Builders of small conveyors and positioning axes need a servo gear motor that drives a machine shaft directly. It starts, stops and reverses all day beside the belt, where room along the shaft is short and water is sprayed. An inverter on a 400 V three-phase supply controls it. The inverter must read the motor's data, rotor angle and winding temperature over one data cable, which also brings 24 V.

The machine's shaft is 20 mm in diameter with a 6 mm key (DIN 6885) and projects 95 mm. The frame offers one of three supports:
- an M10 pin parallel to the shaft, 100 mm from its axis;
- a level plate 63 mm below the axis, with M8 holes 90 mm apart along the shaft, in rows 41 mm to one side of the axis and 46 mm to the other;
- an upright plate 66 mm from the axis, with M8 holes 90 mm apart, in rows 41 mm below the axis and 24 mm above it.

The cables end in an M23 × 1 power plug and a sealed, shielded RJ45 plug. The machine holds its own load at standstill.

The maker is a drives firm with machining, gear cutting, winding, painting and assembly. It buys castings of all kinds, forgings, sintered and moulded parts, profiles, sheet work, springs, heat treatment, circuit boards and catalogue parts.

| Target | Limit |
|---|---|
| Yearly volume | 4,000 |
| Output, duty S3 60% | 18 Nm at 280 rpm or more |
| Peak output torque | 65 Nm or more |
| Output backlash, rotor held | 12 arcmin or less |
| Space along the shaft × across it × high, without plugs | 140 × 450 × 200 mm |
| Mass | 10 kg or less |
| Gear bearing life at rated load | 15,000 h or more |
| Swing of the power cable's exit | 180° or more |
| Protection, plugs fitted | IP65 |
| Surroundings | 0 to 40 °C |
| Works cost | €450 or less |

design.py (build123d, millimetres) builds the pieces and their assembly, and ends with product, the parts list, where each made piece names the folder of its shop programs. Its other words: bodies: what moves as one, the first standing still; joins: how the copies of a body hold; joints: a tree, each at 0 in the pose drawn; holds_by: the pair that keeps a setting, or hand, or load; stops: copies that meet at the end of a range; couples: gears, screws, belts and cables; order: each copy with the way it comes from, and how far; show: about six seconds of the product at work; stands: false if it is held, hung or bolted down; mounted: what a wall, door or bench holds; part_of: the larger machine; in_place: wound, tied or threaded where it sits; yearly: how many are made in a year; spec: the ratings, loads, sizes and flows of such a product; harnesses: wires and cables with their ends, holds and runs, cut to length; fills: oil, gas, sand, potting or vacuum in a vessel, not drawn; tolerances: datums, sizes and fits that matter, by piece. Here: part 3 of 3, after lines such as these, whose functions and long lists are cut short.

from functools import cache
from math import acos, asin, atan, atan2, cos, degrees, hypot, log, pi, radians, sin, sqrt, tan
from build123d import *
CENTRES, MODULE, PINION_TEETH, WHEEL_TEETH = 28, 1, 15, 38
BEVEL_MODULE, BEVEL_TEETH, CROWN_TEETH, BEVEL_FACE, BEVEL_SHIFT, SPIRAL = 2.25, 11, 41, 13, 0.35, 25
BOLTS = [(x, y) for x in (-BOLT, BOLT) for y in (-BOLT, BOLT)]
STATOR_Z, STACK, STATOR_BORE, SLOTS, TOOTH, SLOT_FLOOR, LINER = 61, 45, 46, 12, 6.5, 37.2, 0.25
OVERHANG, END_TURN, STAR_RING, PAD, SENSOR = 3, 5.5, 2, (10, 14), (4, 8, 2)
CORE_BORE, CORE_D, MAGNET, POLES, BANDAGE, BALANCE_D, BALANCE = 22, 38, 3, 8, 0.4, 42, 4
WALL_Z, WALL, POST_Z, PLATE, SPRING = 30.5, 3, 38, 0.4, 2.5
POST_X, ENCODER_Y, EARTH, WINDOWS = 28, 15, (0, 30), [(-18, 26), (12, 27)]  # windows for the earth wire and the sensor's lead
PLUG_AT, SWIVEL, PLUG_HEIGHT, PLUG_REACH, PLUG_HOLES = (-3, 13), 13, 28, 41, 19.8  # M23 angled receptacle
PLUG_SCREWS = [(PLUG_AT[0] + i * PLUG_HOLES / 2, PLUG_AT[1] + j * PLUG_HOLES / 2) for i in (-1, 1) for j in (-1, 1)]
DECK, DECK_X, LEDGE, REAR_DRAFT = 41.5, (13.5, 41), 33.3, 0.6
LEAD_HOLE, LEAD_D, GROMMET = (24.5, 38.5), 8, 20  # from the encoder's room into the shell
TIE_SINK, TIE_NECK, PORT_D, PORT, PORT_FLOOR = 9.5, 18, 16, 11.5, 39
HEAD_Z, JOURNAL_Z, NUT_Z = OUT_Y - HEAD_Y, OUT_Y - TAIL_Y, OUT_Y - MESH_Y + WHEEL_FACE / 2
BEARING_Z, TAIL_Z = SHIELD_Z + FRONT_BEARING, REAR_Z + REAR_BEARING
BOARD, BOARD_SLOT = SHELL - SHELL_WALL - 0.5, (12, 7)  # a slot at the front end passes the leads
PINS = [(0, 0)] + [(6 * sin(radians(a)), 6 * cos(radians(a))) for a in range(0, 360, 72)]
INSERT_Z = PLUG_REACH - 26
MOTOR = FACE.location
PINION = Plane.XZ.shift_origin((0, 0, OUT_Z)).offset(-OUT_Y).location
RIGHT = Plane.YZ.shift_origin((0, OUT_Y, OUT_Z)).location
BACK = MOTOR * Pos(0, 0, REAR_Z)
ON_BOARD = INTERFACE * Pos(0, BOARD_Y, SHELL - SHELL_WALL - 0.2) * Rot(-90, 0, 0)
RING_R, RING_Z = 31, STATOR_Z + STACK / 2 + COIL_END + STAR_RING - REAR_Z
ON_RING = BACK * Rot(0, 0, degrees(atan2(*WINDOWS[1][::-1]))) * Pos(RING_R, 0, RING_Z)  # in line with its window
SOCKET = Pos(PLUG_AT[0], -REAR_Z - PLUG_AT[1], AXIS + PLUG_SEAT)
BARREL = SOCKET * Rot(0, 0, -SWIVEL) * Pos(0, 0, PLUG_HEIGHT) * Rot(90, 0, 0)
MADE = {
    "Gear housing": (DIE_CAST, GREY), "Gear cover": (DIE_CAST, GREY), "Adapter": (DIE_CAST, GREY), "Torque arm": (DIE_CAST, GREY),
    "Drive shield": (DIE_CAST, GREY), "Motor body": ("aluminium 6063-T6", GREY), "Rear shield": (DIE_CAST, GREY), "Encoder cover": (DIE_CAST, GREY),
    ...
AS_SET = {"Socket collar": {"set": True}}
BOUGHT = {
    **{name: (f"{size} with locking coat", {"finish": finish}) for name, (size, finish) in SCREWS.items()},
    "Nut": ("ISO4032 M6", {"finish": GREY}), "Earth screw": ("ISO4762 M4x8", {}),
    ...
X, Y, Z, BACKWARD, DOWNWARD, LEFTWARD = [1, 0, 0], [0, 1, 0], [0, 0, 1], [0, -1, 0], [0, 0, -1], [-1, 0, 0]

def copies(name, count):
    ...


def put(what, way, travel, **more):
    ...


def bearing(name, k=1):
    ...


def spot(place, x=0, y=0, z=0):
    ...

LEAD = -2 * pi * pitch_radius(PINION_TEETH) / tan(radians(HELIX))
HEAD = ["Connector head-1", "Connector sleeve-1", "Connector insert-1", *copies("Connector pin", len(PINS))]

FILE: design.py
def heading(place, x=0, y=0, z=0):
    return [a - b for a, b in zip(spot(place, x, y, z), spot(place))]


def in_grommet(shift):
    """The dab of silicone that holds a signal lead in the deck's grommet."""
    return {"by": "glue", "on": "Grommet-1", "at": spot(BACK, LEAD_HOLE[0], DECK - 6, LEAD_HOLE[1] + shift), "along": Z}


def to_board(x, shift):
    """The way of a signal lead from that grommet, under the board and up through its slot."""
    return [spot(BACK, LEAD_HOLE[0], DECK + 7, LEAD_HOLE[1] + shift), spot(ON_BOARD, x, BOARD - 18, -2.5), spot(ON_BOARD, x, BOARD - 5, -2.5), spot(ON_BOARD, x, BOARD - 2, 7), spot(ON_BOARD, x, BOARD - 7, 15)]


LACING, ENCODER_LEAD = BACK * Rot(0, 0, 135) * Pos(RING_R, 0, RING_Z + 2.5), BACK * Rot(0, 0, 35) * Pos(21, 0, POST_Z + 9)
HARNESSES = [  # the power leads stay in the winding's room and the encoder's lead in its own
    {"name": "Power", "after": "@rear",
     "ends": {"coils": {"on": "Winding-1", "by": "lead", "at": spot(BACK, -RING_R, 0, RING_Z), "out": BACKWARD, "row": X, "pitch": 1.6},
              "earth": {"on": "Earth screw-1", "by": "ring M4", "at": spot(BACK, *EARTH, POST_Z), "out": [-1, 0, -0.2], "row": BACKWARD, "after": "Earth screw-1"},
              "plug": {"on": "Connector insert-1", "by": "solder", "at": spot(BARREL, z=INSERT_Z - 1), "out": heading(BARREL, z=-1),
                       "pins": {name: spot(BARREL, *PINS[k], INSERT_Z - 1) for name, k in (("1", 2), ("2", 3), ("6", 5), ("PE", 0))}}},
     "holds": {"lacing": {"by": "tape", "on": "Winding-1", "at": spot(LACING), "along": heading(LACING, y=-1), "after": "@stator"},
               "window": {"by": "glue", "on": "Window grommet-1", "at": spot(BACK, *WINDOWS[0], WALL_Z + 1), "along": Y, "after": "Earth screw-1"},
               "port": {"at": spot(BACK, PLUG_AT[0], PORT_FLOOR - 2, PLUG_AT[1]), "along": Z}},
     "runs": [{"via": ["coils", 28, "lacing", 30, "port", 58, spot(SOCKET, z=12), "plug"], "cover": "sleeve"}, ["earth", 18, "window", 35, spot(BACK, -14, 27, 18), "port"]],
     "wires": [["U", "coils.1", "plug.1", "AWG22 PTFE black", 1.7], ["V", "coils.2", "plug.2", "AWG22 PTFE blue", 1.7], ["W", "coils.3", "plug.6", "AWG22 PTFE brown", 1.7],
               ["PE", "earth.1", "plug.PE", "AWG22 PTFE green-yellow"]]},
    {"name": "Temperature", "after": "Tie bolt-4",
     "ends": {"sensor": {"on": "Temperature sensor-1", "by": "lead", "at": spot(ON_RING, z=LINER + SENSOR[2]), "out": BACKWARD, "row": heading(ON_RING, y=1), "pitch": 1},
              "board": {"board": "Interface board-1", "ref": "J3"}},
     "holds": {"window": {"by": "glue", "on": "Window grommet-2", "at": spot(BACK, *WINDOWS[1], WALL_Z + 1), "along": BACKWARD}, "deck": in_grommet(-1.4)},
     "runs": [{"via": ["sensor", 28, "window", 30, spot(BACK, 18, 24.5, POST_Z + 3), "deck", 75, *to_board(3.5, -1.4), "board"], "cover": "sleeve"}],
     "wires": [["TEMP", "sensor.1", "board.1", "AWG28 PTFE yellow", 0.002], ["GND", "sensor.2", "board.2", "AWG28 PTFE blue", 0.002]]},
    {"name": "Encoder", "after": "Encoder screw-1",
     "ends": {"encoder": {"on": "Encoder-1", "by": "lead", "at": spot(ENCODER_LEAD), "out": heading(ENCODER_LEAD, x=1), "row": BACKWARD, "pitch": 1}, "board": {"board": "Interface board-1", "ref": "J2"}},
     "holds": {"deck": in_grommet(1.4)},
     "runs": [{"via": ["encoder", 30, "deck", 75, *to_board(-3.5, 1.4), "board"], "cover": "twisted"}],
     "wires": [[net, f"encoder.{k + 1}", f"board.{k + 1}", f"AWG28 PTFE {colour}", 0.03] for k, (net, colour) in enumerate((("+24V", "red"), ("GND", "black"), ("ENC_A", "white"), ("ENC_B", "green")))]}]
product = {
    "name": "Servo geared motor", "yearly": 4000, "part_of": "conveyor or positioning axis", "stands": False,
    "mounted": ["Gear housing-1", "Arm bush-1"],  # either by its feet, or by the hollow shaft and the arm's bush
    "pieces": {**{name: {"folder": name.lower().replace(" ", "_").replace("-", "_"), "material": material, "finish": finish, **AS_SET.get(name, {})} for name, (material, finish) in MADE.items()},
               **{name: {"bought": what, **more} for name, (what, more) in BOUGHT.items()}},
    "bodies": {
        "frame": ["Gear housing-1"],
        "rotor": ["Rotor shaft-1", "Plug-in pinion-1", *copies("Balance ring", 2), "Rotor core-1", *copies("Magnet", 2 * POLES), "Bandage-1", "Front bearing inner-1", "Rear bearing inner-1", "Rotor circlip-1", "Encoder hub-1", "Encoder screw-1"],
        "pinion": ["Bevel pinion-1", *copies("Pinion bearing inner", 2), "Pinion spacer-1", "Wheel key-1", "Helical wheel-1", "Lock nut-1"],
        "output": ["Output shaft-1", "Output key-1", "Bevel wheel-1", "Output spacer-1", *copies("Output bearing inner", 2)],
        "connector": HEAD},
    "joins": [
        *[[c, "Output shaft-1", "press"] for c in ("Bevel wheel-1", "Output key-1", *copies("Output bearing inner", 2))],
        *[[c, "Bevel pinion-1", "press"] for c in ("Helical wheel-1", "Wheel key-1", *copies("Pinion bearing inner", 2))],
        *[[c, "Rotor shaft-1", "press"] for c in ("Plug-in pinion-1", *copies("Balance ring", 2), "Rotor core-1", "Front bearing inner-1", "Rear bearing inner-1")],
        *[[c, other, "glue"] for c in copies("Magnet", 2 * POLES) for other in ("Rotor core-1", "Bandage-1")],
        *[[c, other, "glue"] for c in copies("Slot liner", SLOTS) + copies("End cap", 2) for other in ("Stator core-1", "Winding-1")],  # held by the winding's varnish
        *[[c, "Winding-1", "glue"] for c in copies("Slot wedge", SLOTS)],
        *[[c, "Rear shield-1", "press"] for c in ("Port grommet-1", *copies("Window grommet", 2))],
        *[["Sensor pad-1", other, "glue"] for other in ("Winding-1", "Temperature sensor-1")],
        *[[c, "Gear housing-1", "press"] for c in copies("Output seal", 2)],
        *[[c, "Connector insert-1", "press"] for c in HEAD if c != "Connector insert-1"],  # the unit's own threads and catches
        ["Stator core-1", "Motor body-1", "press"],  # shrunk into the heated body
        ["Interface board-1", "Interface shell-1", "glue"],  # a bead of silicone in each groove
        ["Rotor seal-1", "Drive shield-1", "press"], ["Arm bush-1", "Torque arm-1", "press"], ["Stator pin-1", "Motor body-1", "press"], ["Grommet-1", "Interface shell-1", "press"],
        ["Socket collar-1", "Interface shell-1", "stake"], ["Socket collar-1", "Interface shell-1", "glue"],  # the glue only seals it
        ["Screen finger-1", "Interface board-1", "solder"], ["Label-1", "Motor body-1", "glue"]],
    "joints": [
        {"name": "rotor", "type": "hinge", "on": "frame", "moves": "rotor", "at": spot(MOTOR, z=BEARING_Z), "axis": BACKWARD},
        {"name": "pinion", "type": "hinge", "on": "frame", "moves": "pinion", "at": spot(PINION, z=HEAD_Z), "axis": BACKWARD},
        {"name": "output", "type": "hinge", "on": "frame", "moves": "output", "at": spot(RIGHT), "axis": X},
        {"name": "swivel", "type": "hinge", "on": "frame", "moves": "connector", "at": spot(SOCKET), "axis": Z, "range": [-191, 21], "holds_by": ["Connector flange-1", "Connector head-1"]}],  # by the unit's own O-ring
    "stops": [{"joint": "swivel", "at": 21, "between": ["Connector sleeve-1", "Interface shell-1"]}, {"joint": "swivel", "at": -191, "between": ["Connector head-1", "Interface cap-1"]}],
    "harnesses": HARNESSES,
    "tolerances": {"Balance ring": {"features": [{"at": [0, 0, BALANCE / 2], "size": "H6", "ra": 0.8}]}},
    "couples": [
        {"follows": "pinion", "drive": "rotor", "ratio": -PINION_TEETH / WHEEL_TEETH, "between": ["Helical wheel-1", "Plug-in pinion-1"]},
        {"follows": "output", "drive": "pinion", "ratio": BEVEL_TEETH / CROWN_TEETH, "between": ["Bevel wheel-1", "Bevel pinion-1"]}],
    "order": [
        {"group": "pinion", "steps": [
            {"put": ["Bevel pinion-1"]}, put(bearing("Pinion"), BACKWARD, 60), put("Pinion spacer-1", BACKWARD, 50)]},
        {"group": "output", "steps": [{"put": ["Output shaft-1"]}, put("Output key-1", BACKWARD, 10)]},
        {"group": "arm", "steps": [{"put": ["Torque arm-1"]}, put("Arm bush-1", X, 40)]},
        {"group": "rotor", "steps": [
            {"put": ["Rotor shaft-1"]}, put("Balance ring-1", BACKWARD, 110), put("Rotor core-1", BACKWARD, 110), *[put(copies("Magnet", 2 * POLES)[k:k + POLES], BACKWARD, 110) for k in (0, POLES)],
            put("Balance ring-2", BACKWARD, 60), {"put": ["Bandage-1"], "in_place": "wound"}, put(bearing("Rear"), BACKWARD, 35)]},  # the bandage is wound taut; then the rotor is balanced
        {"group": "core", "steps": [
            {"put": ["Stator core-1"]}, put(copies("Slot liner", SLOTS), BACKWARD, 55), put("End cap-1", Y, 10), put("End cap-2", BACKWARD, 10),
            {"put": ["Winding-1"], "in_place": "wound"}, put(copies("Slot wedge", SLOTS), Y, 65), put("Sensor pad-1", BACKWARD, 10), put("Temperature sensor-1", BACKWARD, 10)]},
        {"group": "stator", "steps": [{"put": ["Motor body-1"]}, put("@core", BACKWARD, 70), put("Stator pin-1", Z, 10)]},
        {"group": "shell", "steps": [{"put": ["Interface shell-1"]}, put("Grommet-1", DOWNWARD, 22), put("Socket collar-1", BACKWARD, 10)]},
        {"group": "rear", "steps": [
            {"put": ["Rear shield-1"]}, put("Shell gasket-1", Z, 10), put("@shell", Z, 15), put("Toe screw-1", Z, 40), {"put": ["Shell screw-1"], "path": [[0, 0, -15], [0, -40, 0]]},
            put(copies("Window grommet", 2), BACKWARD, 25), put("Port grommet-1", Z, 12), put("Rear seal-1", Y, 10), put("Wave spring-1", Y, 40)]},
        {"group": "encoder", "steps": [{"put": ["Encoder-1", "Encoder hub-1"]}, put("Torque plate-1", Y, 10), put(copies("Plate screw", 2), Y, 10)]},
        {"group": "board", "steps": [{"put": ["Interface board-1"]}, put("Screen finger-1", DOWNWARD, 5)]},
        {"group": "lid", "steps": [{"put": ["Encoder cover-1"]}, put("Joint seal-2", Y, 10)]},
        {"group": "motor", "steps": [
            {"put": ["Drive shield-1"]}, put(bearing("Front"), BACKWARD, 25), put("Shield shim-1", BACKWARD, 10), put("Shield circlip-1", BACKWARD, 10), put("@rotor", BACKWARD, 50), put("Rotor circlip-1", Y, 30),
            put("Rotor seal-1", Y, 30), put("Plug-in pinion-1", Y, 25), put("Pilot seal-1", Y, 45), put("Joint seal-1", BACKWARD, 120), put("@stator", BACKWARD, 120),
            put("@rear", BACKWARD, 60), put(copies("Tie bolt", 4), Y, 115), put("@encoder", BACKWARD, 30), put("Encoder screw-1", BACKWARD, 20),
            put(copies("Plate screw", 4)[2:], BACKWARD, 25), put("Earth washer-1", BACKWARD, 25), put("Earth screw-1", BACKWARD, 25),
            put("Connector seal-1", Z, 10), put(["Connector flange-1", *HEAD], Z, 10),
            *[{"put": [name], "path": [[0, 0, 8.5], [0, 60 if z < PLUG_AT[1] else -60, 0]]} for name, (_, z) in zip(copies("Connector screw", 4), PLUG_SCREWS)],
            put("@board", Y, 55), put("Cap gasket-1", Z, 40), put("Interface cap-1", Z, 40), put(copies("Cap screw", 2), Y, 12),
            put("@lid", BACKWARD, 15), put(copies("Cover screw", 2), BACKWARD, 15), put("Label-1", Z, 5)]},
        {"put": ["Gear housing-1"]}, put("Pinion circlip-1", BACKWARD, 45), put("Pinion circlip-2", BACKWARD, 40),
        {"put": ["Pinion shim-1"], "path": [[0, 25, 0], [0, 0, 110]]},  # chosen for the pinion's mounting distance
        {"put": ["@pinion"], "path": [[0, 63, 0], [0, 0, 110]]},
        put("Pinion shim-2", BACKWARD, 40), put(bearing("Pinion", 2), BACKWARD, 40),  # chosen for 0.03 of preload; the cone is drawn on by the shaft's thread
        {"put": ["Wheel key-1"], "path": [[5, 0, 0], [0, -25, 0]]}, put("Helical wheel-1", BACKWARD, 30), put("Lock nut-1", BACKWARD, 10),  # the wheel is pressed on with the pinion's head backed
        {"put": ["Bevel wheel-1"], "path": [[-5.5, 0, 0], [0, 0, 110]]}, put("@output", X, 125), put("Output spacer-1", LEFTWARD, 45),
        *[put(what, way, 35) for k, way in ((1, LEFTWARD), (2, X)) for what in (bearing("Output", k), f"Output shim-{k}", f"Output circlip-{k}", f"Output seal-{k}")],  # shims: backlash, and 0.05 of preload
        put("Cover gasket-1", Z, 35), put("Gear cover-1", Z, 35), put(copies("Cover bolt", 8), Z, 20),
        put(copies("Stud", 4), BACKWARD, 12), put("Adapter gasket-1", BACKWARD, 20), put("Adapter-1", BACKWARD, 20), put(copies("Nut", 4), BACKWARD, 20),
        put("@motor", BACKWARD, 45, lead=LEAD, at=spot(MOTOR)),
        *[{"put": [name], "path": [[0, -26, 0], [x, 0, y]]} for name, (x, y) in zip(copies("Motor screw", 4), BOLTS)],
        put("@arm", X, 35), put(copies("Arm bolt", 6), X, 20),
        put("Shaft cap-1", LEFTWARD, 15), put(copies("Shaft cap bolt", 3), LEFTWARD, 20),
        *[put(copies(name, 4)[k:k + 2], way, 30) for k, way in ((2, LEFTWARD), (0, Z)) for name in ("Sealing ring", "Oil plug")]],
    "fills": [{"in": "Gear housing-1", "of": "mineral oil", "litres": 0.22}],  # up to the level plug; both wheels dip in it
    "show": [{"move": {"swivel": -120}, "seconds": 1}, {"move": {"swivel": 0}, "seconds": 1}, {"move": {"rotor": 1720}, "seconds": 2.5, "steady": True}, {"move": {"rotor": 0}, "seconds": 1.5}],
    "spec": {  # fed and protected by an inverter; watts at the rotor, loads at peak torque, IP65 with both plugs on
             "volts": 400, "watts": 690, "duty": "S3 60%", "ip": 65, "mates": [["Output shaft-1", "keyed hub 20"], ["Connector sleeve-1", "M23x1"]],
             "work": [{"drive": "rotor", "by": "motor", "out": "output", "travel": 360 * PINION_TEETH * BEVEL_TEETH / (WHEEL_TEETH * CROWN_TEETH), "newtons": 72000, "rated": 8000}],
             "loads": [{"joint": "output", "newton_metres": 72}]},
}
